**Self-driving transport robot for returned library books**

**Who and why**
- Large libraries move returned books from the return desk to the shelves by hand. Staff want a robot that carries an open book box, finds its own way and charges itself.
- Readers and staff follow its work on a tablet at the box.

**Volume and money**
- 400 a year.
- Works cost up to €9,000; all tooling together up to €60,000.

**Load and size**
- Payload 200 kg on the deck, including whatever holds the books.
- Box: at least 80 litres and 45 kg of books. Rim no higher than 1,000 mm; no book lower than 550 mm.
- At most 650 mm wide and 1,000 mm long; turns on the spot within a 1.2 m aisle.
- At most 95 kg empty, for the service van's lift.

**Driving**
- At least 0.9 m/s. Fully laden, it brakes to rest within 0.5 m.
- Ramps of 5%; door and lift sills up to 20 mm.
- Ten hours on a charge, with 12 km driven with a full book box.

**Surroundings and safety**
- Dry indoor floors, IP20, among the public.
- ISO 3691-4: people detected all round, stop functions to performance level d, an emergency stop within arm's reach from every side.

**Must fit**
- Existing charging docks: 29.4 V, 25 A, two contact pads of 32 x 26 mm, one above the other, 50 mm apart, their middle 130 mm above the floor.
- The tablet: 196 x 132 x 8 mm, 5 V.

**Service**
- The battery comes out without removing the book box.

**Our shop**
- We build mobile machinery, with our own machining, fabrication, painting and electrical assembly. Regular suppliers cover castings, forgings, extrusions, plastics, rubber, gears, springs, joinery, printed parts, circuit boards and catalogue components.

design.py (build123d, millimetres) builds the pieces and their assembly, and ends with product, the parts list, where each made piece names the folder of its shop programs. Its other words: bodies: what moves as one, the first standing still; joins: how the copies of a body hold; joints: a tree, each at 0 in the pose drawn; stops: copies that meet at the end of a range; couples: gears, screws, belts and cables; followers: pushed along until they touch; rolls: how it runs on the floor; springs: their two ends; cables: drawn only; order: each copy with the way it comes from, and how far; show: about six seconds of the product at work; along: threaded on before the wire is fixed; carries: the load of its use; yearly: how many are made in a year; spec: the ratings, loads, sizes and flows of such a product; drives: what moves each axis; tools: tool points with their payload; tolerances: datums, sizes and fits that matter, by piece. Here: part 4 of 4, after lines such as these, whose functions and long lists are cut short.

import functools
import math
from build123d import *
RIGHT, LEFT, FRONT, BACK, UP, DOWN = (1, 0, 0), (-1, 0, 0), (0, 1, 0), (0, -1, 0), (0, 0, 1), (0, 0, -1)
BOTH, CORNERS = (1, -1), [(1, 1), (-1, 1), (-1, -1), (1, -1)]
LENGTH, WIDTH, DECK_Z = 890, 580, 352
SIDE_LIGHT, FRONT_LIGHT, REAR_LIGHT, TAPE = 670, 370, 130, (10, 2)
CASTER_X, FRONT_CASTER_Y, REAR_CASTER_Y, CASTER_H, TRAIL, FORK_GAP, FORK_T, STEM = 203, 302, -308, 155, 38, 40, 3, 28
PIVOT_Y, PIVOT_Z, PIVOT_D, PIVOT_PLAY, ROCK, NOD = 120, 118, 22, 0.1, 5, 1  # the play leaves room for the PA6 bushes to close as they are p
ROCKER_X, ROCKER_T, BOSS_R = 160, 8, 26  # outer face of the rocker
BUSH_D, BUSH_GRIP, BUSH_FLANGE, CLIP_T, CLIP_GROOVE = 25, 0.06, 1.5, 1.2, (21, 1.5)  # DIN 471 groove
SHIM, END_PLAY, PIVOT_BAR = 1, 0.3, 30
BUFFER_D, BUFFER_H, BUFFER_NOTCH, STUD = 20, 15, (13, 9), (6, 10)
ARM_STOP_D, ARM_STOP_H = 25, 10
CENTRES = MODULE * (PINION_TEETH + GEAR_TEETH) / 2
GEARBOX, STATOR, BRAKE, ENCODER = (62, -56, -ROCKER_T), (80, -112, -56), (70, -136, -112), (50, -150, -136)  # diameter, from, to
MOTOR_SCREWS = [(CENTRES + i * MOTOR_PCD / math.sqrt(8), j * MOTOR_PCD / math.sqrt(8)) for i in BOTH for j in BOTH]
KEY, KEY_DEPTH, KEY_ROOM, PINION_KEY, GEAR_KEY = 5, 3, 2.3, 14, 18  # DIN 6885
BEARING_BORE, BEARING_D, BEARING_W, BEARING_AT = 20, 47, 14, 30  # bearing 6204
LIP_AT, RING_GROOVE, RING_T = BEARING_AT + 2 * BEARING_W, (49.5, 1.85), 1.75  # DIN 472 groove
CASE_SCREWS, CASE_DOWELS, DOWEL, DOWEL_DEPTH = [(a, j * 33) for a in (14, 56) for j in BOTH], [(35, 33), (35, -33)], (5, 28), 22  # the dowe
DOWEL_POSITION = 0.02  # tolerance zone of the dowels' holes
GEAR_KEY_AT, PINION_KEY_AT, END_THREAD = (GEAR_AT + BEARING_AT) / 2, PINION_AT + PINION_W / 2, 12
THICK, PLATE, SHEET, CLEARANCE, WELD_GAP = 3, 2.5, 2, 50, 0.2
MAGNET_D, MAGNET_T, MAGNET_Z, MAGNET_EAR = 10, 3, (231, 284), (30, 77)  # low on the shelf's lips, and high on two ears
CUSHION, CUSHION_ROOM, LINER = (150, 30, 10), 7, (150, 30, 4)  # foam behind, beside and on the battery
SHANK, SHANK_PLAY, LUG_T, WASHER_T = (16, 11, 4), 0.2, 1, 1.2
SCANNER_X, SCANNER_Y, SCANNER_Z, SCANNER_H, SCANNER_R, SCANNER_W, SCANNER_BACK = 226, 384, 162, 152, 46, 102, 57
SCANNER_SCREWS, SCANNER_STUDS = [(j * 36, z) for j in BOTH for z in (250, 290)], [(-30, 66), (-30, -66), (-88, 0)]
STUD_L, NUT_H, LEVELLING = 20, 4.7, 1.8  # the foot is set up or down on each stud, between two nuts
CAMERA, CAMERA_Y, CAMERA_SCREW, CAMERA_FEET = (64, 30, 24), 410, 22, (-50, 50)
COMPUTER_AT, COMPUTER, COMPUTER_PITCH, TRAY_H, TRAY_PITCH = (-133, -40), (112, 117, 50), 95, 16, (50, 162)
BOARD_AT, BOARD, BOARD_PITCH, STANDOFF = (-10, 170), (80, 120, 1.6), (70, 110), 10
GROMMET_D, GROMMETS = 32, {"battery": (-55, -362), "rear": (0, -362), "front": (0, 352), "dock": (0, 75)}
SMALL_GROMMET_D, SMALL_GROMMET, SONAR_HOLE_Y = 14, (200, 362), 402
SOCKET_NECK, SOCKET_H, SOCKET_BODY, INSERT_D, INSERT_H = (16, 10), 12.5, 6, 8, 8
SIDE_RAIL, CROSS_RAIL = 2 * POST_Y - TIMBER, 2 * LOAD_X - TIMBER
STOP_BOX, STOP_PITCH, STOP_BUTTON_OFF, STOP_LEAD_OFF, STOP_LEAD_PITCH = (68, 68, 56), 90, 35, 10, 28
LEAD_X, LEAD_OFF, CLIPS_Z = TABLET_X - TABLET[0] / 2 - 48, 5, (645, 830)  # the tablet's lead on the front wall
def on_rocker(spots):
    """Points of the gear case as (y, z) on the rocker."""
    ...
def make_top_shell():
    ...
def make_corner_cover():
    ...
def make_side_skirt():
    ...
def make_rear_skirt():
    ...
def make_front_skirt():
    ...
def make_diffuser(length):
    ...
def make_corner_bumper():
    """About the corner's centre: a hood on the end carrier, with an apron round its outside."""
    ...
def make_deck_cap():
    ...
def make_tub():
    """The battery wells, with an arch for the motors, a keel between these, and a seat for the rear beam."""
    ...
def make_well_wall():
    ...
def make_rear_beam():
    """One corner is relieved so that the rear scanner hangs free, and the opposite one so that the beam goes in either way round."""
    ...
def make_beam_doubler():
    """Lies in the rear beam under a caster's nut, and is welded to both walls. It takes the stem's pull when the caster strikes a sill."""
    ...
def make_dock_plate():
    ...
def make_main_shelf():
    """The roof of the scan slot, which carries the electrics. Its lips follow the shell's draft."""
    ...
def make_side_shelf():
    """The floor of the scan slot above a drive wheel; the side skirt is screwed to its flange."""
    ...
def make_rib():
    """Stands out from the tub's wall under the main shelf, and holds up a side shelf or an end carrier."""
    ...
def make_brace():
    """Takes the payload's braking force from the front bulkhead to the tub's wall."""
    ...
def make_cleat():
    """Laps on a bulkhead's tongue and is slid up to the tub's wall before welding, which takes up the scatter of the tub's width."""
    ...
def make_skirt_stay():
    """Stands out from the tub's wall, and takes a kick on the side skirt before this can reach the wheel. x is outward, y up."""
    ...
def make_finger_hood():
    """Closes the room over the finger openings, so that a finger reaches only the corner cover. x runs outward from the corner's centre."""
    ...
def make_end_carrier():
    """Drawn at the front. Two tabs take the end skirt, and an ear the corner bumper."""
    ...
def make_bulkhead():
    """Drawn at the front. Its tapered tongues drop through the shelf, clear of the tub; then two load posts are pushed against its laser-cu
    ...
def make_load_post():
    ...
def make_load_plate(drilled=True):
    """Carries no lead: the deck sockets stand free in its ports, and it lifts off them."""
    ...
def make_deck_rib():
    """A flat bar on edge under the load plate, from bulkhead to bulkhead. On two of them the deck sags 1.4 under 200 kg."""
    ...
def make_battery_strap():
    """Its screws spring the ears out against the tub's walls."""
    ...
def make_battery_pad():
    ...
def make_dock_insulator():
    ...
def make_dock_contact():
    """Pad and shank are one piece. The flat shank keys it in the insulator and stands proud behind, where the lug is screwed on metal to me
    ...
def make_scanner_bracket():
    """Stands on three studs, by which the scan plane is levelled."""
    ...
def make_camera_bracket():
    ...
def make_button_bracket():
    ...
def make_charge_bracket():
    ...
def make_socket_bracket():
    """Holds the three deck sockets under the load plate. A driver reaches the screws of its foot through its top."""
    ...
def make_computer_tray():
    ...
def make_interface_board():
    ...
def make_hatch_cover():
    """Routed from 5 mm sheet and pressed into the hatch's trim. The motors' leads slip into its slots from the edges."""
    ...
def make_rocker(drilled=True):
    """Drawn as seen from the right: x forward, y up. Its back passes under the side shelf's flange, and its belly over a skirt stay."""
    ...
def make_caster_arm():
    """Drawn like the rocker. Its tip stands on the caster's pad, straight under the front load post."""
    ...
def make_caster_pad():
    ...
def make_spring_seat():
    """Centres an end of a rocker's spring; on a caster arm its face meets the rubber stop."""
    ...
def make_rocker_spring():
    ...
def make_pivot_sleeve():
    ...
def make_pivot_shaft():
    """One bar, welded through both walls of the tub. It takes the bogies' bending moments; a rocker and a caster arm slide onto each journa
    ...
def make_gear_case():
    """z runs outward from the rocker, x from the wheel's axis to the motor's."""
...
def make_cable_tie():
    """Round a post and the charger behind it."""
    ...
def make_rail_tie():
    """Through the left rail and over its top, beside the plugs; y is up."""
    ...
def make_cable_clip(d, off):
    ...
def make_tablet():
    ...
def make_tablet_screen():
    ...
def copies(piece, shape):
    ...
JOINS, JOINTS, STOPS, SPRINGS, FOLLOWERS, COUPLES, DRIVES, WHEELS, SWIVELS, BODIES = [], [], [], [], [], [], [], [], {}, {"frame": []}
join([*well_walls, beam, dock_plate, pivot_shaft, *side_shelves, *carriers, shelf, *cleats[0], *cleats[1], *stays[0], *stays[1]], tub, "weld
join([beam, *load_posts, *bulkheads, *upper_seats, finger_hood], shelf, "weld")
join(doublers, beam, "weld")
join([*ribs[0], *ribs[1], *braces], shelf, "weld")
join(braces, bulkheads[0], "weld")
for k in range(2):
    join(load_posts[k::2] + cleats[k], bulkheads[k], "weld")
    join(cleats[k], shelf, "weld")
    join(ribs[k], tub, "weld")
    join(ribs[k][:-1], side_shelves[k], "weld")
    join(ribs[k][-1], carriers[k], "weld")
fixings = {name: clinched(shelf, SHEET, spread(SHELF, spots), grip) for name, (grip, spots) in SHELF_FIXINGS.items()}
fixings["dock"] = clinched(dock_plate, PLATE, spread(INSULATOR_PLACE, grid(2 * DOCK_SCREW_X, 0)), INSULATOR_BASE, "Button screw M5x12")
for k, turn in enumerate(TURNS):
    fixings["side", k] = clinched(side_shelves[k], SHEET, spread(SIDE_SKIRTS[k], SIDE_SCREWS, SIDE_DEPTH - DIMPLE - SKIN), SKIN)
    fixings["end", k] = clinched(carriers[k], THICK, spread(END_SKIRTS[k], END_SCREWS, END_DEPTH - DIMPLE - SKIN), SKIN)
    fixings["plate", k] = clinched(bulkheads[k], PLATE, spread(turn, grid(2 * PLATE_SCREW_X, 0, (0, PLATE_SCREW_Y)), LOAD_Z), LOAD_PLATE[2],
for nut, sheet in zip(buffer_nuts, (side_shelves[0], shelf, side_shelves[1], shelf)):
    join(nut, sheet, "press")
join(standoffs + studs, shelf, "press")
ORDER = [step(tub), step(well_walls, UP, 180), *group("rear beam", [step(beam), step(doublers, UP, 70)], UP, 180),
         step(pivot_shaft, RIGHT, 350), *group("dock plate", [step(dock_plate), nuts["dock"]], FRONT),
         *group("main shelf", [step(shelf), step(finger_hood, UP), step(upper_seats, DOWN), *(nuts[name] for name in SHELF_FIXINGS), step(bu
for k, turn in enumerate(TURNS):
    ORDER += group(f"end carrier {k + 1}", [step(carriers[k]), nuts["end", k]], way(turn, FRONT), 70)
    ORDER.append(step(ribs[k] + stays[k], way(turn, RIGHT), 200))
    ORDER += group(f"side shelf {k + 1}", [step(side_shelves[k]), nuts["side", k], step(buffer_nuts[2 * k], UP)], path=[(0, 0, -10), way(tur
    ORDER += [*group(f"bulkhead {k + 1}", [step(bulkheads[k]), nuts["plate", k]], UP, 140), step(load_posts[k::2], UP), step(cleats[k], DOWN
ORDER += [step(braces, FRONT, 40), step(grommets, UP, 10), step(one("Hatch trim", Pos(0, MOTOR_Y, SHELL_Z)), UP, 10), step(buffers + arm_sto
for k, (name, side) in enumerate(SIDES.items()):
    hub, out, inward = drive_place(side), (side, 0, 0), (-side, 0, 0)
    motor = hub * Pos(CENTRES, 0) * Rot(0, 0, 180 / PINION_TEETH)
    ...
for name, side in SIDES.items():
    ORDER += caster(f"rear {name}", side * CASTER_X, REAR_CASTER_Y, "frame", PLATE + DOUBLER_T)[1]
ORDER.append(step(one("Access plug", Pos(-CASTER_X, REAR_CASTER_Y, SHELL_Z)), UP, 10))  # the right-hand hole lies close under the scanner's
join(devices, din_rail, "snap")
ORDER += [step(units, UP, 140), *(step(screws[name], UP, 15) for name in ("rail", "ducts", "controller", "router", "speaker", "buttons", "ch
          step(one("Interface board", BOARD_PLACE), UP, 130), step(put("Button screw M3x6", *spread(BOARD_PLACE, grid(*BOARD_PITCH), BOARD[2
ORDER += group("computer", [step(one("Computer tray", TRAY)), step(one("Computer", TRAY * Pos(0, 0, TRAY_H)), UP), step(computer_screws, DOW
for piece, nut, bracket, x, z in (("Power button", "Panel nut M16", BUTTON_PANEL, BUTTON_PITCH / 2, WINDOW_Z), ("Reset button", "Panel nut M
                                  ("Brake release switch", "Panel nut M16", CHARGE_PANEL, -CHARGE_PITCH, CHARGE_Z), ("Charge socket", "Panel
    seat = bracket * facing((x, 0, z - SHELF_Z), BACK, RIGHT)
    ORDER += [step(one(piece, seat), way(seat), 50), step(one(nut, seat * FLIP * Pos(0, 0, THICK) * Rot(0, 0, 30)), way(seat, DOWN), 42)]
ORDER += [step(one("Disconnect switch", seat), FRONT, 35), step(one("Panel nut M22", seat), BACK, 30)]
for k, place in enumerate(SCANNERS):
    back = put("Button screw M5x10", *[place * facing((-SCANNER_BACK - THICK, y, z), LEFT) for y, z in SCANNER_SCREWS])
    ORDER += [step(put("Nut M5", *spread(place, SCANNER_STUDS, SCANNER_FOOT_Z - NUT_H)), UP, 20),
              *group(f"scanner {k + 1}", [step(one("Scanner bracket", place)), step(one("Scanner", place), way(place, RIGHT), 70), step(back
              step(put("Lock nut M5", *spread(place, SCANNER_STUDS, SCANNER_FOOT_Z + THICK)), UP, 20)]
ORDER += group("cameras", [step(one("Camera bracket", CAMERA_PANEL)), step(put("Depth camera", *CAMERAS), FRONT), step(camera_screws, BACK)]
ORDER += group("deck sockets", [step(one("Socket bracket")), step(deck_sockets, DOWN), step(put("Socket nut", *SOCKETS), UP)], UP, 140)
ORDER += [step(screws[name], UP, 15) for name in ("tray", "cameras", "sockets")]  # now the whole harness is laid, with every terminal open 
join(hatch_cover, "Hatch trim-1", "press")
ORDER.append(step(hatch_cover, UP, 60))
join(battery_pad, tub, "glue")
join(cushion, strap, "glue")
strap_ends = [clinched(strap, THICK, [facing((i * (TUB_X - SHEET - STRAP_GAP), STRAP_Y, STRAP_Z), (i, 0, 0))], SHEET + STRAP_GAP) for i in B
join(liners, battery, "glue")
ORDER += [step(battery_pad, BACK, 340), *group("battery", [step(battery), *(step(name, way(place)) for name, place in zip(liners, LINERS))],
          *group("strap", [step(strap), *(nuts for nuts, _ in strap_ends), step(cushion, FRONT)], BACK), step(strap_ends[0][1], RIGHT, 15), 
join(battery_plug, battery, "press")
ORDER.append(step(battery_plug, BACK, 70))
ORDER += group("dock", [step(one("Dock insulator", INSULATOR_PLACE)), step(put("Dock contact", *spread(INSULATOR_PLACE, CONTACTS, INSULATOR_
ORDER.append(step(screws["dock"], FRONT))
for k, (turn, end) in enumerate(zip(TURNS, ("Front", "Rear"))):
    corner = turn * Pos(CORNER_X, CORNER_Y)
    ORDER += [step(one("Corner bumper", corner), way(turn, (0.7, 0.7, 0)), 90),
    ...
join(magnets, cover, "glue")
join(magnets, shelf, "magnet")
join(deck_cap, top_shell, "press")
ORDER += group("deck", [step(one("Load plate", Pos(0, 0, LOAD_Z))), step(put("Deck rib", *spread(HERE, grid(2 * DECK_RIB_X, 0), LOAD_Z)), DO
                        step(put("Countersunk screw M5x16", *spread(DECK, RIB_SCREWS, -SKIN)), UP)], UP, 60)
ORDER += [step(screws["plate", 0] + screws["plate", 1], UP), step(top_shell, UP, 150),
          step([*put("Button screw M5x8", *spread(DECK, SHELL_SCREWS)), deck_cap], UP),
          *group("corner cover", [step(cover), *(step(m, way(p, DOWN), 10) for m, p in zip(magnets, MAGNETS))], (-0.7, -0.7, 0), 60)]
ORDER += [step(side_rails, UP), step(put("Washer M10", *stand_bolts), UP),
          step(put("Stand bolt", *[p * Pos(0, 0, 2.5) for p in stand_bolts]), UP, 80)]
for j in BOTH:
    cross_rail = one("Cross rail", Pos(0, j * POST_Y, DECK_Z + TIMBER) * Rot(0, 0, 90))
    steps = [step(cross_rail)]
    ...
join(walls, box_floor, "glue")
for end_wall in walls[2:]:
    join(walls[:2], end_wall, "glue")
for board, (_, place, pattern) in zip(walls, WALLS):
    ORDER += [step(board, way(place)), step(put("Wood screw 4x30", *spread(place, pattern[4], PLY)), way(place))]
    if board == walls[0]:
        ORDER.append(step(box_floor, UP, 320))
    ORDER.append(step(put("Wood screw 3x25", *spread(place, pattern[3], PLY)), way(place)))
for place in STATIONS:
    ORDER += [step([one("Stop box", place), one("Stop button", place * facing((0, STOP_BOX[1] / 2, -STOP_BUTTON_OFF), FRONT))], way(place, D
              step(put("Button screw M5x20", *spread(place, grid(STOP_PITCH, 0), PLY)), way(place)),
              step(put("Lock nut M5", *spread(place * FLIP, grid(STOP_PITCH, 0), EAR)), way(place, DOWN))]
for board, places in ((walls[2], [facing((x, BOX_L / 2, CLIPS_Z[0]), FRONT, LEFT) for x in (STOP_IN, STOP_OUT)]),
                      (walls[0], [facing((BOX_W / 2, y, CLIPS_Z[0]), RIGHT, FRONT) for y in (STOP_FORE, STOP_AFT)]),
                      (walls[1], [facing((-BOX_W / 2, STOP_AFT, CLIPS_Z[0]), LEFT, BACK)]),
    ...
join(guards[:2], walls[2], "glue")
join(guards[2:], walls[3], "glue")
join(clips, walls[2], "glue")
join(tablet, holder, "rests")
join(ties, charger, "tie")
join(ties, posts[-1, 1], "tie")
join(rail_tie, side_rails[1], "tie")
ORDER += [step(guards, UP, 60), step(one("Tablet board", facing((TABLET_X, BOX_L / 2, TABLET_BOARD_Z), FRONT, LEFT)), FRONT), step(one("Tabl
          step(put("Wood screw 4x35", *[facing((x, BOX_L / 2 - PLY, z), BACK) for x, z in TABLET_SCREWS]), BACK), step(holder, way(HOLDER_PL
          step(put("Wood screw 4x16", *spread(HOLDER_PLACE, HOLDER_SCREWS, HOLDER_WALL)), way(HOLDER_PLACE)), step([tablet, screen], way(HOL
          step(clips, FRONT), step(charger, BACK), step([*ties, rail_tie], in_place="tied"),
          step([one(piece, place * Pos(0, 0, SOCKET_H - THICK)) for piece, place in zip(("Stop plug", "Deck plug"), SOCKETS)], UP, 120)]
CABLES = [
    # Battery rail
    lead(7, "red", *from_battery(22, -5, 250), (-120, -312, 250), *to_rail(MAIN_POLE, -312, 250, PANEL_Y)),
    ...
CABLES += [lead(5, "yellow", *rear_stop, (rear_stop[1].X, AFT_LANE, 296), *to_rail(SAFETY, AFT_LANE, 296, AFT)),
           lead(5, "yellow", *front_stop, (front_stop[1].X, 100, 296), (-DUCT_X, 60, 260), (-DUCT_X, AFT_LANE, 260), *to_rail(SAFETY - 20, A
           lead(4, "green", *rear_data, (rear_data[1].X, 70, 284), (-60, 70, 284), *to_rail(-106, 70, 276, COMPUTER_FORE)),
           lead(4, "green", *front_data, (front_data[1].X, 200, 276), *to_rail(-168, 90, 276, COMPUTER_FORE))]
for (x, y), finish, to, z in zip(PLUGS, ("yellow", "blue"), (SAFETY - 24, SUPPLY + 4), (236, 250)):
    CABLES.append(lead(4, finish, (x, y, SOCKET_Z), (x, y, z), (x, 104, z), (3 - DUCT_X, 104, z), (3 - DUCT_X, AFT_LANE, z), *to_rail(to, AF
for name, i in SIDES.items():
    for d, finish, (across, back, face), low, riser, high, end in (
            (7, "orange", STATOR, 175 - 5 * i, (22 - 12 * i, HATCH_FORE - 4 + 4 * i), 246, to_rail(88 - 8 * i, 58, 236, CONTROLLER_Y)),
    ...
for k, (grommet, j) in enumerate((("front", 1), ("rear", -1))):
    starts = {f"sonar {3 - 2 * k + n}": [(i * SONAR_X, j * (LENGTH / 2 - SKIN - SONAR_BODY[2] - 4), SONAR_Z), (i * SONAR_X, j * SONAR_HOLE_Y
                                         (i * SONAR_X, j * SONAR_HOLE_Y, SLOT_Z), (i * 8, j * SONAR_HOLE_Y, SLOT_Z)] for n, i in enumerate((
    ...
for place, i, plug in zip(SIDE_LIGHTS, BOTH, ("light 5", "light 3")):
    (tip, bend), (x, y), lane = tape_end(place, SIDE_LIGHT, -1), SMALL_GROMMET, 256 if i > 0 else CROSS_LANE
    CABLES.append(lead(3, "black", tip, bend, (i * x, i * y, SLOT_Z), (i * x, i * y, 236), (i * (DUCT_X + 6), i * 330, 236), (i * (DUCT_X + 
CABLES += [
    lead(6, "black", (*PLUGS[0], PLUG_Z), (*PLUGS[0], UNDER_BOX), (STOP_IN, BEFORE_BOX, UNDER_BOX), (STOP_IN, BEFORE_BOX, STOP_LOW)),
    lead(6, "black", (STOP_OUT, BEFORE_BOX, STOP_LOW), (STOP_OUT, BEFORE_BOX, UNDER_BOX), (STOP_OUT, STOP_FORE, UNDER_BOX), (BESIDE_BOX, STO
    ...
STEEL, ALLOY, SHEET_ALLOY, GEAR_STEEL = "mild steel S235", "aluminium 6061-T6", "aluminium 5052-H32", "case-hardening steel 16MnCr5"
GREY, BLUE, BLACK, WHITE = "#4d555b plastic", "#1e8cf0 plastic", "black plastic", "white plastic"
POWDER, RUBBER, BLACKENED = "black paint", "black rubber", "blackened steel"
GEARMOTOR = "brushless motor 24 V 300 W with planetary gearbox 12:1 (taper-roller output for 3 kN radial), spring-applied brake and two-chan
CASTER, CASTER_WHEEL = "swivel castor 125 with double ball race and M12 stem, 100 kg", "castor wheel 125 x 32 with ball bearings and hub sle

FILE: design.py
STOP_STATION, TABLET_COMPUTER = "emergency stop station 24 V with two break contacts", "8 inch tablet computer 5 V 5 W"


def made(material, finish):
    return {"material": material, "finish": finish}


def unit(name, finish, grams, *threads, **more):
    return {"bought": name, "finish": finish, "grams": grams, **({"threads": list(threads)} if threads else {}), **more}


def thread(d, pitch, start, along, length, male=False):
    return {"male": male, "d": d, "pitch": pitch, "from": start, "to": [s + a * length for s, a in zip(start, along)]}


SOCKET_THREADS = thread(16, 1.5, (0, 0, 0), UP, SOCKET_NECK[1], male=True), thread(12, 1, (0, 0, SOCKET_H), DOWN, INSERT_H + 1.5)
PLUG_THREAD = thread(12, 1, (0, 0, 0), DOWN, INSERT_H, male=True)

PIECES = {
    "Top shell": made("ABS", GREY),
    "Corner cover": made("ABS", GREY),
    "Side skirt": made("ABS", GREY),
    "Front skirt": made("ABS", GREY),
    "Rear skirt": made("ABS", GREY),
    "Side diffuser": made("PC", BLUE),
    "Front diffuser": made("PC", BLUE),
    "Rear diffuser": made("PC", BLUE),
    "Corner bumper": made("ABS", BLACK),
    "Deck cap": made("rubber EPDM", RUBBER),
    "Tub": made(STEEL, POWDER),
    "Well wall": made(STEEL, POWDER),
    "Rear beam": made(STEEL, POWDER),
    "Beam doubler": made(STEEL, POWDER),
    "Dock plate": made(STEEL, POWDER),
    "Main shelf": made(STEEL, POWDER),
    "Side shelf": made(STEEL, POWDER),
    "Rib": made(STEEL, POWDER),
    "Brace": made(STEEL, POWDER),
    "Cleat": made(STEEL, POWDER),
    "Skirt stay": made(STEEL, POWDER),
    "Finger hood": made(STEEL, POWDER),
    "End carrier": made(STEEL, POWDER),
    "Bulkhead": made(STEEL, POWDER),
    "Load post": made(STEEL, POWDER),
    "Battery strap": made(STEEL, POWDER),
    "Rocker": made(STEEL, POWDER),
    "Caster arm": made(STEEL, POWDER),
    "Spring seat": made(STEEL, POWDER),
    "Rocker spring": made("spring steel", BLACKENED),
    "Caster pad": made(STEEL, POWDER),
    "Pivot sleeve": made(STEEL, POWDER),
    "Load plate": made(ALLOY, "aluminium"),
    "Deck rib": made(ALLOY, "aluminium"),
    "Battery pad": made("rubber EPDM", RUBBER),
    "Dock insulator": made("acetal (POM)", BLACK),
    "Dock contact": made("copper", "nickel"),
    "Scanner bracket": made(STEEL, POWDER),
    "Camera bracket": made(SHEET_ALLOY, "aluminium"),
    "Button bracket": made(SHEET_ALLOY, "aluminium"),
    "Charge bracket": made(SHEET_ALLOY, "aluminium"),
    "Socket bracket": made(SHEET_ALLOY, "aluminium"),
    "Computer tray": made(SHEET_ALLOY, "aluminium"),
    "Interface board": made("FR4", "green plastic"),
    "Hatch cover": made("ABS", BLACK),
    "Pivot shaft": made("structural steel S355", POWDER),
    "Gear case": made(ALLOY, "aluminium"),
    "Wheel shaft": made("steel C45", "steel"),
    "Pinion": made(GEAR_STEEL, "steel"),
    "Wheel gear": made(GEAR_STEEL, "steel"),
    "Wheel rim": made(ALLOY, "aluminium"),
    "Tread": made("TPU", RUBBER),
    "Right-hand post": made("pine", "pine"),
    "Left-hand post": made("pine", "pine"),
    "Side rail": made("pine", "pine"),
    "Cross rail": made("pine", "pine"),
    "Gusset": made("pine", "pine"),
    "Left box side": made("plywood", "plywood"),
    "Right box side": made("plywood", "plywood"),
    "Box front": made("plywood", "plywood"),
    "Box back": made("plywood", "plywood"),
    "Box floor": made("plywood", "plywood"),
    "Tablet board": made("plywood", "plywood"),
    "Tablet wedge": made("pine", "pine"),
    "Tablet holder": made("ABS", "#6b1d55 plastic"),
    "Corner guard": made("rubber NBR", "#b5d6d8 plastic"),
    "Gearbox housing": unit(GEARMOTOR, "steel", 800, *[thread(5, 0.8, (x - CENTRES, y, GEARBOX[2]), DOWN, 10) for x, y in MOTOR_SCREWS]),
    "Planet carrier": unit(GEARMOTOR, "steel", 400, thread(5, 0.8, (0, 0, OUTPUT_TIP), DOWN, END_THREAD)),
    "Motor stator": unit(GEARMOTOR, POWDER, 1000),
    "Motor rotor": unit(GEARMOTOR, "steel", 500),
    "Motor brake": unit(GEARMOTOR, "zinc steel", 400),
    "Motor encoder": unit(GEARMOTOR, BLACK, 40),
    "Bearing outer ring": {"bought": "BEARING 6204"},
    "Bearing inner ring": {"bought": "BEARING 6204"},
    "Shaft seal": unit("radial shaft seal 25 x 37 x 5, NBR", RUBBER, 5, material="rubber NBR"),
    "Bore circlip": unit("circlip DIN 472 47 x 1.75", BLACKENED, 7, material="spring steel", flexible=True),
    "Shaft circlip": unit("circlip DIN 471 22 x 1.2", BLACKENED, 2, material="spring steel"),
    "Thrust washer": unit("shim washer DIN 988 22 x 30 x 1", "steel", 2),
    "End washer": unit("washer 5.3 x 20 x 2", "zinc steel", 5),
    "Pinion key": unit("parallel key DIN 6885 A 5 x 5 x 14", "steel", 3),
    "Gear key": unit("parallel key DIN 6885 A 5 x 5 x 18", "steel", 3),
    "Pivot bush": unit("flanged polymer plain bush 22 x 25 x 16.5", "dark grey plastic", 3, material="PA6"),
    "Buffer": unit("rubber buffer 20 x 15 with M6 stud", RUBBER, 12, thread(6, 1, (0, 0, 0), UP, 10, male=True)),
    "Arm stop": unit("rubber buffer 25 x 10 with M6 stud, 70 Shore A, 900 N/mm, for 2 kN", RUBBER, 16, thread(6, 1, (0, 0, 0), UP, 10, male=True), material="rubber NR"),
    "Caster race": unit(CASTER, "zinc steel", 200, thread(12, 1.75, (0, 0, CASTER_H), UP, STEM, male=True)),
    "Caster fork": unit(CASTER, POWDER, 420),
    "Caster wheel": unit(CASTER_WHEEL, "#5c5e5b plastic", 300),
    "Caster sleeve": unit(CASTER_WHEEL, "steel", 40),
    "Battery": unit("lithium NMC battery pack 24 V 75 Ah for 80 A (7S13P of 21700 cells of 5.8 Ah), with protection board (BMS), thermistor and CAN link", POWDER, 8200),
    "Battery plug": unit("keyed right-angle power plug, two poles of 80 A and two data pins", BLACK, 60),
    "Scanner": unit("safety laser scanner 270 deg 24 V 6 W", BLACK, 1200, *[thread(5, 0.8, (-SCANNER_BACK, y, z), RIGHT, 9) for y, z in SCANNER_SCREWS]),
    "Depth camera": unit("USB depth camera 5 V 2 W", BLACK, 70, *[thread(3, 0.5, (i * CAMERA_SCREW, 0, 0), UP, 5) for i in BOTH]),
    "Ultrasonic sensor": unit("ultrasonic sensor 5 V 0.1 W with two transducers", "aluminium", 15),
    "Side LED tape": unit("RGB LED tape 24 V 3 W, 670 long", WHITE, 22),
    "Front LED tape": unit("RGB LED tape 24 V 1.7 W, 370 long", WHITE, 12),
    "Rear LED tape": unit("RGB LED tape 24 V 0.6 W, 130 long", WHITE, 4),
    "Computer": unit("miniature PC 24 V 25 W with CAN port and remote power switch", "dark grey paint", 600, *[thread(3, 0.5, (i * COMPUTER_PITCH / 2, 0, 0), UP, 6) for i in BOTH]),
    "Router": unit("wireless router 24 V 5 W", WHITE, 230),
    "Motor controller": unit("two-channel brushless controller 24 V 2 x 30 A with separate logic supply and precharge", POWDER, 450),
    "Speaker": unit("loudspeaker 8 ohm 2 W", BLACK, 110),
    "DIN rail": unit("top-hat rail EN 60715 35 x 7.5, 488 long", "zinc steel", 150),
    "Safety controller": unit("modular safety controller 24 V 4 W with two-axis speed monitor, PL d", "yellow plastic", 380),
    "Brake relay": unit("force-guided relay 24 V, two contacts of 8 A and a feedback contact", "orange plastic", 60),
    "Terminal block": unit("single-pole distribution terminal block 125 A, for the battery's minus", "grey plastic", 140),
    "Supply block": unit("two-pole distribution block 24 V 10 A, six ways with an electronic fuse and a minus terminal each", "blue plastic", 130),
    "Power controller": unit("power sequencing relay 24 V with button input, PC shutdown handshake, off-delay and low-voltage cut-off", "grey plastic", 90),
    "Surge protector": unit("surge protector 24 V", "grey plastic", 80),
    "Converter": unit("DC-DC converter 24 V to 24 V 5 A", "aluminium", 350),
    "Breaker": unit("circuit breaker 63 A DC", WHITE, 110),
    "Charge diode": unit("ideal-diode module 24 V 40 A with two inputs, each with a status contact, and an enable input", "aluminium", 280),
    "Fuse block": unit("feed-through fuse block 100 A with blade fuses of 35, 10, 3 and 1 A", BLACK, 120),
    "Latching relay": unit("two-pole latching relay 24 V 100 A", WHITE, 240),
    "Contactor": unit("DC contactor 24 V 100 A with mirror contacts", "dark grey plastic", 380),
    "Cable duct": unit("slotted wiring duct 28 x 48, 220 long", "grey plastic", 50),
    "Power button": unit("push button 16 mm 24 V, blue", "blue plastic", 15, thread(16, 1, (0, 0, 0), DOWN, 12, male=True)),
    "Reset button": unit("push button 16 mm 24 V, yellow", "yellow plastic", 15, thread(16, 1, (0, 0, 0), DOWN, 12, male=True)),
    "Brake release switch": unit("selector switch 16 mm 24 V 3 A, two poles", BLACK, 18, thread(16, 1, (0, 0, 0), DOWN, 12, male=True)),
    "Disconnect switch": unit("two-pole rotary disconnect switch 24 V 100 A", "red plastic", 130, thread(22, 1.5, (0, 0, 0), UP, 9, male=True)),
    "Charge socket": unit("keyed charging socket 24 V 25 A with a pilot contact", BLACK, 40, thread(22, 1.5, (0, 0, 0), DOWN, 12, male=True)),
    "Panel nut M16": unit("panel nut M16 x 1", "nickel", 3, thread(16, 1, (0, 0, 0), UP, 3)),
    "Panel nut M22": unit("panel nut M22 x 1.5", "nickel", 8, thread(22, 1.5, (0, 0, 0), UP, 4)),
    "Stop socket": unit("M12 panel socket, A-coded, 8 poles, IEC 61076-2-101, with lead", "nickel", 18, *SOCKET_THREADS),
    "Deck socket": unit("M12 panel socket, T-coded, 4 poles, IEC 61076-2-111, with lead", "brass", 18, *SOCKET_THREADS),
    "Network socket": unit("M12 panel socket, D-coded, 4 poles, IEC 61076-2-101, with lead", "nickel", 18, *SOCKET_THREADS),
    "Socket nut": unit("panel nut M16 x 1.5", "nickel", 3, thread(16, 1.5, (0, 0, 0), UP, 4)),
    "Stop plug": unit("M12 cable plug, A-coded, 8 poles, IEC 61076-2-101", BLACK, 22, PLUG_THREAD),
    "Deck plug": unit("M12 cable plug, T-coded, 4 poles, IEC 61076-2-111", BLACK, 22, PLUG_THREAD),
    "Stop box": unit(STOP_STATION, "yellow plastic", 140),
    "Stop button": unit(STOP_STATION, "red plastic", 30),
    "Tablet": unit(TABLET_COMPUTER, WHITE, 280),
    "Tablet screen": unit(TABLET_COMPUTER, BLACK, 40),
    "Tablet charger": unit("USB converter 24 V to 5 V 2 A", "#d6cfc8 plastic", 130),
    "Cable clip": unit("self-adhesive cable clip 19 x 19 for a 3.5 mm lead", BLACK, 1, material="PA6"),
    "Stop lead clip": unit("self-adhesive cable clip 19 x 19 for a 6 mm lead", BLACK, 2, material="PA6"),
    "Cable tie": unit("cable tie 4.8 x 300", BLACK, 2, material="PA6", flexible=True),
    "Rail tie": unit("cable tie 4.8 x 200", BLACK, 1, material="PA6", flexible=True),
    "Hatch trim": unit("rubber edge trim for 2 mm sheet, 445 long", RUBBER, 10, material="rubber"),
    "Access plug": unit("rubber blanking plug for a 30 hole", RUBBER, 5, material="rubber"),
    "Grommet": unit("rubber grommet for a 32 hole", RUBBER, 4, material="rubber"),
    "Small grommet": unit("rubber grommet for a 14 hole", RUBBER, 1, material="rubber"),
    "Carrier grommet": unit("rubber grommet for a 14 hole in 3 mm sheet", RUBBER, 1, material="rubber"),
    "Battery cushion": unit("self-adhesive foam strip 30 x 10, 150 long", RUBBER, 6, material="foam"),
    "Battery liner": unit("self-adhesive foam strip 30 x 4, 150 long", RUBBER, 3, material="foam"),
    "Ring lug": unit("right-angle ring terminal M5 for 6 mm2", "nickel", 3, material="copper"),
    "Contact washer": unit("large brass washer 5.3 x 15 x 1.2", "brass", 2, material="brass"),
    "Spring washer": unit("conical spring washer DIN 6796 5, drawn flat", "zinc steel", 1, material="spring steel"),
    "Washer M10": unit("large washer ISO 7093 M10", "zinc steel", 12),
    "Magnet": {"bought": "MAGNET 10x3"},
    "Dowel": {"bought": "ISO2338 5x28"},
    "Standoff": {"bought": "STANDOFF M3x10"},
    "Levelling stud": {"bought": "STUD M5x20"},
    "Clinch nut M5": {"bought": "CLINCH M5"},
    "Clinch nut M6": {"bought": "CLINCH M6"},
    "Button screw M3x6": {"bought": "ISO7380 M3x6"},
    "Button screw M5x8": {"bought": "ISO7380 M5x8", "finish": BLACKENED},
    "Button screw M5x10": {"bought": "ISO7380 M5x10"},
    "Button screw M5x12": {"bought": "ISO7380 M5x12"},
    "Button screw M5x20": {"bought": "ISO7380 M5x20"},
    "Cap screw M5x16": {"bought": "ISO4762 M5x16"},
    "Cap screw M5x40": {"bought": "ISO4762 M5x40"},
    "Countersunk screw M5x10": {"bought": "ISO10642 M5x10"},
    "Countersunk screw M5x16": {"bought": "ISO10642 M5x16"},
    "Countersunk screw M6x12": {"bought": "ISO10642 M6x12"},
    "Contact screw": {"bought": "ISO4762 M5x12"},
    "Axle bolt": {"bought": "ISO4017 M8x60"},
    "Stand bolt": {"bought": "ISO4017 M10x70"},
    "Nut M5": {"bought": "ISO4032 M5"},
    "Lock nut M5": {"bought": "ISO7040 M5"},
    "Lock nut M8": {"bought": "ISO7040 M8"},
    "Lock nut M12": {"bought": "ISO7040 M12"},
    "Washer M12": {"bought": "ISO7089 M12"},
    "Bumper screw": {"bought": "TAPPING 3.5x9.5"},
    "Wood screw 3x25": {"bought": "WOOD 3x25"},
    "Wood screw 4x16": {"bought": "WOOD 4x16"},
    "Wood screw 4x30": {"bought": "WOOD 4x30"},
    "Wood screw 4x35": {"bought": "WOOD 4x35"},
    "Wood screw 5x80": {"bought": "WOOD 5x80"},
}
for name, piece in PIECES.items():
    if "bought" not in piece:
        piece["folder"] = name.lower().replace(" ", "_").replace("-", "_")

# The gear case slips onto both dowels of its rocker at once.
TOLERANCES = {piece: {"features": [{"at": [*p, ROCKER_T / 2], "position": DOWEL_POSITION} for p in spots]}
              for piece, spots in (("Rocker", on_rocker(CASE_DOWELS)), ("Gear case", CASE_DOWELS))}

if __name__ == "__main__":
    assembly = Compound(children=[
        *copies("Top shell", make_top_shell()),  # Top shell
        *copies("Corner cover", make_corner_cover()),  # Corner cover
        *copies("Side skirt", make_side_skirt()),  # Side skirt
        *copies("Front skirt", make_front_skirt()),  # Front skirt
        *copies("Rear skirt", make_rear_skirt()),  # Rear skirt
        *copies("Side diffuser", make_diffuser(SIDE_LIGHT)),  # Side diffuser
        *copies("Front diffuser", make_diffuser(FRONT_LIGHT)),  # Front diffuser
        *copies("Rear diffuser", make_diffuser(REAR_LIGHT)),  # Rear diffuser
        *copies("Corner bumper", make_corner_bumper()),  # Corner bumper
        *copies("Deck cap", make_deck_cap()),  # Deck cap
        *copies("Tub", make_tub()),  # Tub
        *copies("Well wall", make_well_wall()),  # Well wall
        *copies("Rear beam", make_rear_beam()),  # Rear beam
        *copies("Beam doubler", make_beam_doubler()),  # Beam doubler
        *copies("Dock plate", make_dock_plate()),  # Dock plate
        *copies("Main shelf", make_main_shelf()),  # Main shelf
        *copies("Side shelf", make_side_shelf()),  # Side shelf
        *copies("Rib", make_rib()),  # Rib
        *copies("Brace", make_brace()),  # Brace
        *copies("Cleat", make_cleat()),  # Cleat
        *copies("Skirt stay", make_skirt_stay()),  # Skirt stay
        *copies("Finger hood", make_finger_hood()),  # Finger hood
        *copies("End carrier", make_end_carrier()),  # End carrier
        *copies("Bulkhead", make_bulkhead()),  # Bulkhead
        *copies("Load post", make_load_post()),  # Load post
        *copies("Battery strap", make_battery_strap()),  # Battery strap
        *copies("Rocker", make_rocker()),  # Rocker
        *copies("Caster arm", make_caster_arm()),  # Caster arm
        *copies("Spring seat", make_spring_seat()),  # Spring seat
        *copies("Rocker spring", make_rocker_spring()),  # Rocker spring
        *copies("Caster pad", make_caster_pad()),  # Caster pad
        *copies("Pivot sleeve", make_pivot_sleeve()),  # Pivot sleeve
        *copies("Load plate", make_load_plate()),  # Load plate
        *copies("Deck rib", make_deck_rib()),  # Deck rib
        *copies("Battery pad", make_battery_pad()),  # Battery pad
        *copies("Dock insulator", make_dock_insulator()),  # Dock insulator
        *copies("Dock contact", make_dock_contact()),  # Dock contact
        *copies("Scanner bracket", make_scanner_bracket()),  # Scanner bracket
        *copies("Camera bracket", make_camera_bracket()),  # Camera bracket
        *copies("Button bracket", make_button_bracket()),  # Button bracket
        *copies("Charge bracket", make_charge_bracket()),  # Charge bracket
        *copies("Socket bracket", make_socket_bracket()),  # Socket bracket
        *copies("Computer tray", make_computer_tray()),  # Computer tray
        *copies("Interface board", make_interface_board()),  # Interface board
        *copies("Hatch cover", make_hatch_cover()),  # Hatch cover
        *copies("Pivot shaft", make_pivot_shaft()),  # Pivot shaft
        *copies("Gear case", make_gear_case()),  # Gear case
        *copies("Wheel shaft", make_wheel_shaft()),  # Wheel shaft
        *copies("Pinion", make_pinion()),  # Pinion
        *copies("Wheel gear", make_wheel_gear()),  # Wheel gear
        *copies("Wheel rim", make_wheel_rim()),  # Wheel rim
        *copies("Tread", make_tread()),  # Tread
        *copies("Right-hand post", make_post(1)),  # Right-hand post
        *copies("Left-hand post", make_post(-1)),  # Left-hand post
        *copies("Side rail", make_rail(SIDE_RAIL)),  # Side rail
        *copies("Cross rail", make_rail(CROSS_RAIL)),  # Cross rail
        *copies("Gusset", make_gusset()),  # Gusset
        *copies("Left box side", make_box_side(-1)),  # Left box side
        *copies("Right box side", make_box_side(1)),  # Right box side
        *copies("Box front", make_box_front()),  # Box front
        *copies("Box back", make_box_back()),  # Box back
        *copies("Box floor", make_box_floor()),  # Box floor
        *copies("Tablet board", make_tablet_board()),  # Tablet board
        *copies("Tablet wedge", make_tablet_wedge()),  # Tablet wedge
        *copies("Tablet holder", make_tablet_holder()),  # Tablet holder
        *copies("Corner guard", make_corner_guard()),  # Corner guard
        *copies("Gearbox housing", make_gearbox_housing()),  # Gearbox housing
        *copies("Planet carrier", make_planet_carrier()),  # Planet carrier
        *copies("Motor stator", make_motor_stator()),  # Motor stator
        *copies("Motor rotor", make_motor_rotor()),  # Motor rotor
        *copies("Motor brake", make_motor_brake()),  # Motor brake
        *copies("Motor encoder", make_motor_encoder()),  # Motor encoder
        *copies("Bearing outer ring", make_ring(29, BEARING_D, BEARING_W)),  # Bearing outer ring
        *copies("Bearing inner ring", make_ring(BEARING_BORE, 28.6, BEARING_W)),  # Bearing inner ring
        *copies("Shaft seal", make_shaft_seal()),  # Shaft seal
        *copies("Bore circlip", make_circlip(42, RING_GROOVE[0], RING_T)),  # Bore circlip
        *copies("Shaft circlip", make_circlip(CLIP_GROOVE[0], PIVOT_D + 5, CLIP_T)),  # Shaft circlip
        *copies("Thrust washer", make_ring(PIVOT_D + 0.1, PIVOT_D + 8, SHIM)),  # Thrust washer
        *copies("End washer", make_ring(5.3, 20, 2)),  # End washer
        *copies("Pinion key", make_key(PINION_KEY)),  # Pinion key
        *copies("Gear key", make_key(GEAR_KEY)),  # Gear key
        *copies("Pivot bush", make_pivot_bush()),  # Pivot bush
        *copies("Buffer", make_buffer(BUFFER_D, BUFFER_H)),  # Buffer
        *copies("Arm stop", make_buffer(ARM_STOP_D, ARM_STOP_H)),  # Arm stop
        *copies("Caster race", make_caster_race()),  # Caster race
        *copies("Caster fork", make_caster_fork()),  # Caster fork
        *copies("Caster wheel", make_caster_wheel()),  # Caster wheel
        *copies("Caster sleeve", make_ring(8.2, 15, FORK_GAP)),  # Caster sleeve
        *copies("Battery", make_battery()),  # Battery
        *copies("Battery plug", make_battery_plug()),  # Battery plug
        *copies("Scanner", make_scanner()),  # Scanner
        *copies("Depth camera", make_depth_camera()),  # Depth camera
        *copies("Ultrasonic sensor", make_sonar()),  # Ultrasonic sensor
        *copies("Side LED tape", make_led_tape(SIDE_LIGHT)),  # Side LED tape
        *copies("Front LED tape", make_led_tape(FRONT_LIGHT)),  # Front LED tape
        *copies("Rear LED tape", make_led_tape(REAR_LIGHT)),  # Rear LED tape
        *copies("Computer", make_computer()),  # Computer
        *copies("Router", make_router()),  # Router
        *copies("Motor controller", make_motor_controller()),  # Motor controller
        *copies("Speaker", make_speaker()),  # Speaker
        *copies("DIN rail", make_din_rail()),  # DIN rail
        *copies("Safety controller", make_device("Safety controller")),  # Safety controller
        *copies("Brake relay", make_device("Brake relay")),  # Brake relay
        *copies("Terminal block", make_device("Terminal block")),  # Terminal block
        *copies("Supply block", make_device("Supply block")),  # Supply block
        *copies("Power controller", make_device("Power controller")),  # Power controller
        *copies("Surge protector", make_device("Surge protector")),  # Surge protector
        *copies("Converter", make_device("Converter")),  # Converter
        *copies("Breaker", make_device("Breaker")),  # Breaker
        *copies("Charge diode", make_device("Charge diode")),  # Charge diode
        *copies("Fuse block", make_device("Fuse block")),  # Fuse block
        *copies("Latching relay", make_device("Latching relay")),  # Latching relay
        *copies("Contactor", make_device("Contactor")),  # Contactor
        *copies("Cable duct", make_cable_duct()),  # Cable duct
        *copies("Power button", make_panel_part(16, 28, "button")),  # Power button
        *copies("Reset button", make_panel_part(16, 28, "button")),  # Reset button
        *copies("Brake release switch", make_panel_part(16, 28, "selector")),  # Brake release switch
        *copies("Disconnect switch", make_disconnect_switch()),  # Disconnect switch
        *copies("Charge socket", make_panel_part(22, 40, "socket")),  # Charge socket
        *copies("Panel nut M16", make_nut(16, 19, 3)),  # Panel nut M16
        *copies("Panel nut M22", make_nut(22, 27, 4)),  # Panel nut M22
        *copies("Stop socket", make_deck_socket("A")),  # Stop socket
        *copies("Deck socket", make_deck_socket("T")),  # Deck socket
        *copies("Network socket", make_deck_socket("D")),  # Network socket
        *copies("Socket nut", make_nut(16, 19, 4)),  # Socket nut
        *copies("Stop plug", make_deck_plug("A")),  # Stop plug
        *copies("Deck plug", make_deck_plug("T")),  # Deck plug
        *copies("Stop box", make_stop_box()),  # Stop box
        *copies("Stop button", make_stop_button()),  # Stop button

        *copies("Tablet", make_tablet()),  # Tablet
        *copies("Tablet screen", make_tablet_screen()),  # Tablet screen
        *copies("Tablet charger", make_charger()),  # Tablet charger
        *copies("Cable clip", make_cable_clip(3.5, LEAD_OFF)),  # Cable clip
        *copies("Stop lead clip", make_cable_clip(6, STOP_LEAD_OFF)),  # Stop lead clip
        *copies("Cable tie", make_cable_tie()),  # Cable tie
        *copies("Rail tie", make_rail_tie()),  # Rail tie
        *copies("Hatch trim", make_hatch_trim()),  # Hatch trim
        *copies("Access plug", make_access_plug()),  # Access plug
        *copies("Grommet", make_grommet(GROMMET_D)),  # Grommet
        *copies("Small grommet", make_grommet(SMALL_GROMMET_D)),  # Small grommet
        *copies("Carrier grommet", make_grommet(SMALL_GROMMET_D, THICK)),  # Carrier grommet
        *copies("Battery cushion", make_foam(CUSHION)),  # Battery cushion
        *copies("Battery liner", make_foam(LINER)),  # Battery liner
        *copies("Ring lug", make_ring_lug()),  # Ring lug
        *copies("Contact washer", make_ring(5.3, 15, WASHER_T)),  # Contact washer
        *copies("Spring washer", make_ring(5.3, 11, WASHER_T)),  # Spring washer
        *copies("Washer M10", make_ring(10.5, 30, 2.5)),  # Washer M10
        *copies("Magnet", make_ring(0, MAGNET_D, MAGNET_T)),  # Magnet
        *copies("Dowel", make_ring(0, *DOWEL)),  # Dowel
        *copies("Standoff", make_ring(3, 4.2, STANDOFF)),  # Standoff
        *copies("Levelling stud", make_ring(0, 5, STUD_L)),  # Levelling stud
        *copies("Clinch nut M5", make_clinch_nut(5, 8.7, 2)),  # Clinch nut M5
        *copies("Clinch nut M6", make_clinch_nut(6, 11, 4)),  # Clinch nut M6
        *copies("Button screw M3x6", make_screw("button", 3, 6)),  # Button screw M3x6
        *copies("Button screw M5x8", make_screw("button", 5, 8)),  # Button screw M5x8
        *copies("Button screw M5x10", make_screw("button", 5, 10)),  # Button screw M5x10
        *copies("Button screw M5x12", make_screw("button", 5, 12)),  # Button screw M5x12
        *copies("Button screw M5x20", make_screw("button", 5, 20)),  # Button screw M5x20
        *copies("Cap screw M5x16", make_screw("cap", 5, 16)),  # Cap screw M5x16
        *copies("Cap screw M5x40", make_screw("cap", 5, 40)),  # Cap screw M5x40
        *copies("Countersunk screw M5x10", make_screw("countersunk", 5, 10)),  # Countersunk screw M5x10
        *copies("Countersunk screw M5x16", make_screw("countersunk", 5, 16)),  # Countersunk screw M5x16
        *copies("Countersunk screw M6x12", make_screw("countersunk", 6, 12)),  # Countersunk screw M6x12
        *copies("Contact screw", make_screw("cap", 5, 12)),  # Contact screw
        *copies("Axle bolt", make_screw("hexagon", 8, 60)),  # Axle bolt
        *copies("Stand bolt", make_screw("hexagon", 10, 70)),  # Stand bolt
        *copies("Nut M5", make_nut(5, 8, NUT_H)),  # Nut M5
        *copies("Lock nut M5", make_nut(5, 8, NUT_H, 1.5)),  # Lock nut M5
        *copies("Lock nut M8", make_nut(8, 13, 6.8, 2.4)),  # Lock nut M8
        *copies("Lock nut M12", make_nut(12, 18, 10.8, 3.6)),  # Lock nut M12
        *copies("Washer M12", make_ring(13, 24, 2.5)),  # Washer M12
        *copies("Bumper screw", make_tapping_screw()),  # Bumper screw
        *copies("Wood screw 3x25", make_wood_screw(3, 25)),  # Wood screw 3x25
        *copies("Wood screw 4x16", make_wood_screw(4, 16)),  # Wood screw 4x16
        *copies("Wood screw 4x30", make_wood_screw(4, 30)),  # Wood screw 4x30
        *copies("Wood screw 4x35", make_wood_screw(4, 35)),  # Wood screw 4x35
        *copies("Wood screw 5x80", make_wood_screw(5, 80)),  # Wood screw 5x80
    ])

product = {
    "name": "MiR200 autonomous mobile transport robot with a library book box",
    "yearly": 400,
    "pieces": PIECES,
    "bodies": BODIES,
    "joins": JOINS,
    "joints": JOINTS,
    "stops": STOPS,
    "followers": FOLLOWERS,
    "springs": SPRINGS,
    "couples": COUPLES,
    "drives": DRIVES,
    "rolls": {"along": FRONT, "wheels": WHEELS},  # it also steers and turns on the spot, by the drive wheels' difference in speed
    "tools": [{"on": "Load plate-1", "at": [0, 0, DECK_Z], "payload_kg": 200}],
    "carries": [{"on": ["Box floor-1"], "newtons": 500}, {"on": ["Load plate-1"], "newtons": 1350}],  # a full box of books, and the rest of the payload
    "spec": {"size": [580, 890, None], "grams": 74500, "volts": 24, "ip": 20, "run_hours": 10},
    "tolerances": TOLERANCES,
    "cables": CABLES,
    "order": ORDER,
    "show": [
        {"light": True, "seconds": 0.4},
        {"move": {"roll": 700}, "seconds": 1.8},
        {"move": {"roll": 550, **{name: 180 * side for name, side in SWIVELS.items()}}, "seconds": 1},
        {"move": {"roll": 250}, "seconds": 1.2},
        {"move": {"roll": 400, **{name: 0 for name in SWIVELS}}, "seconds": 0.8},
        {"move": {"roll": 900}, "seconds": 1.2},
    ],
}
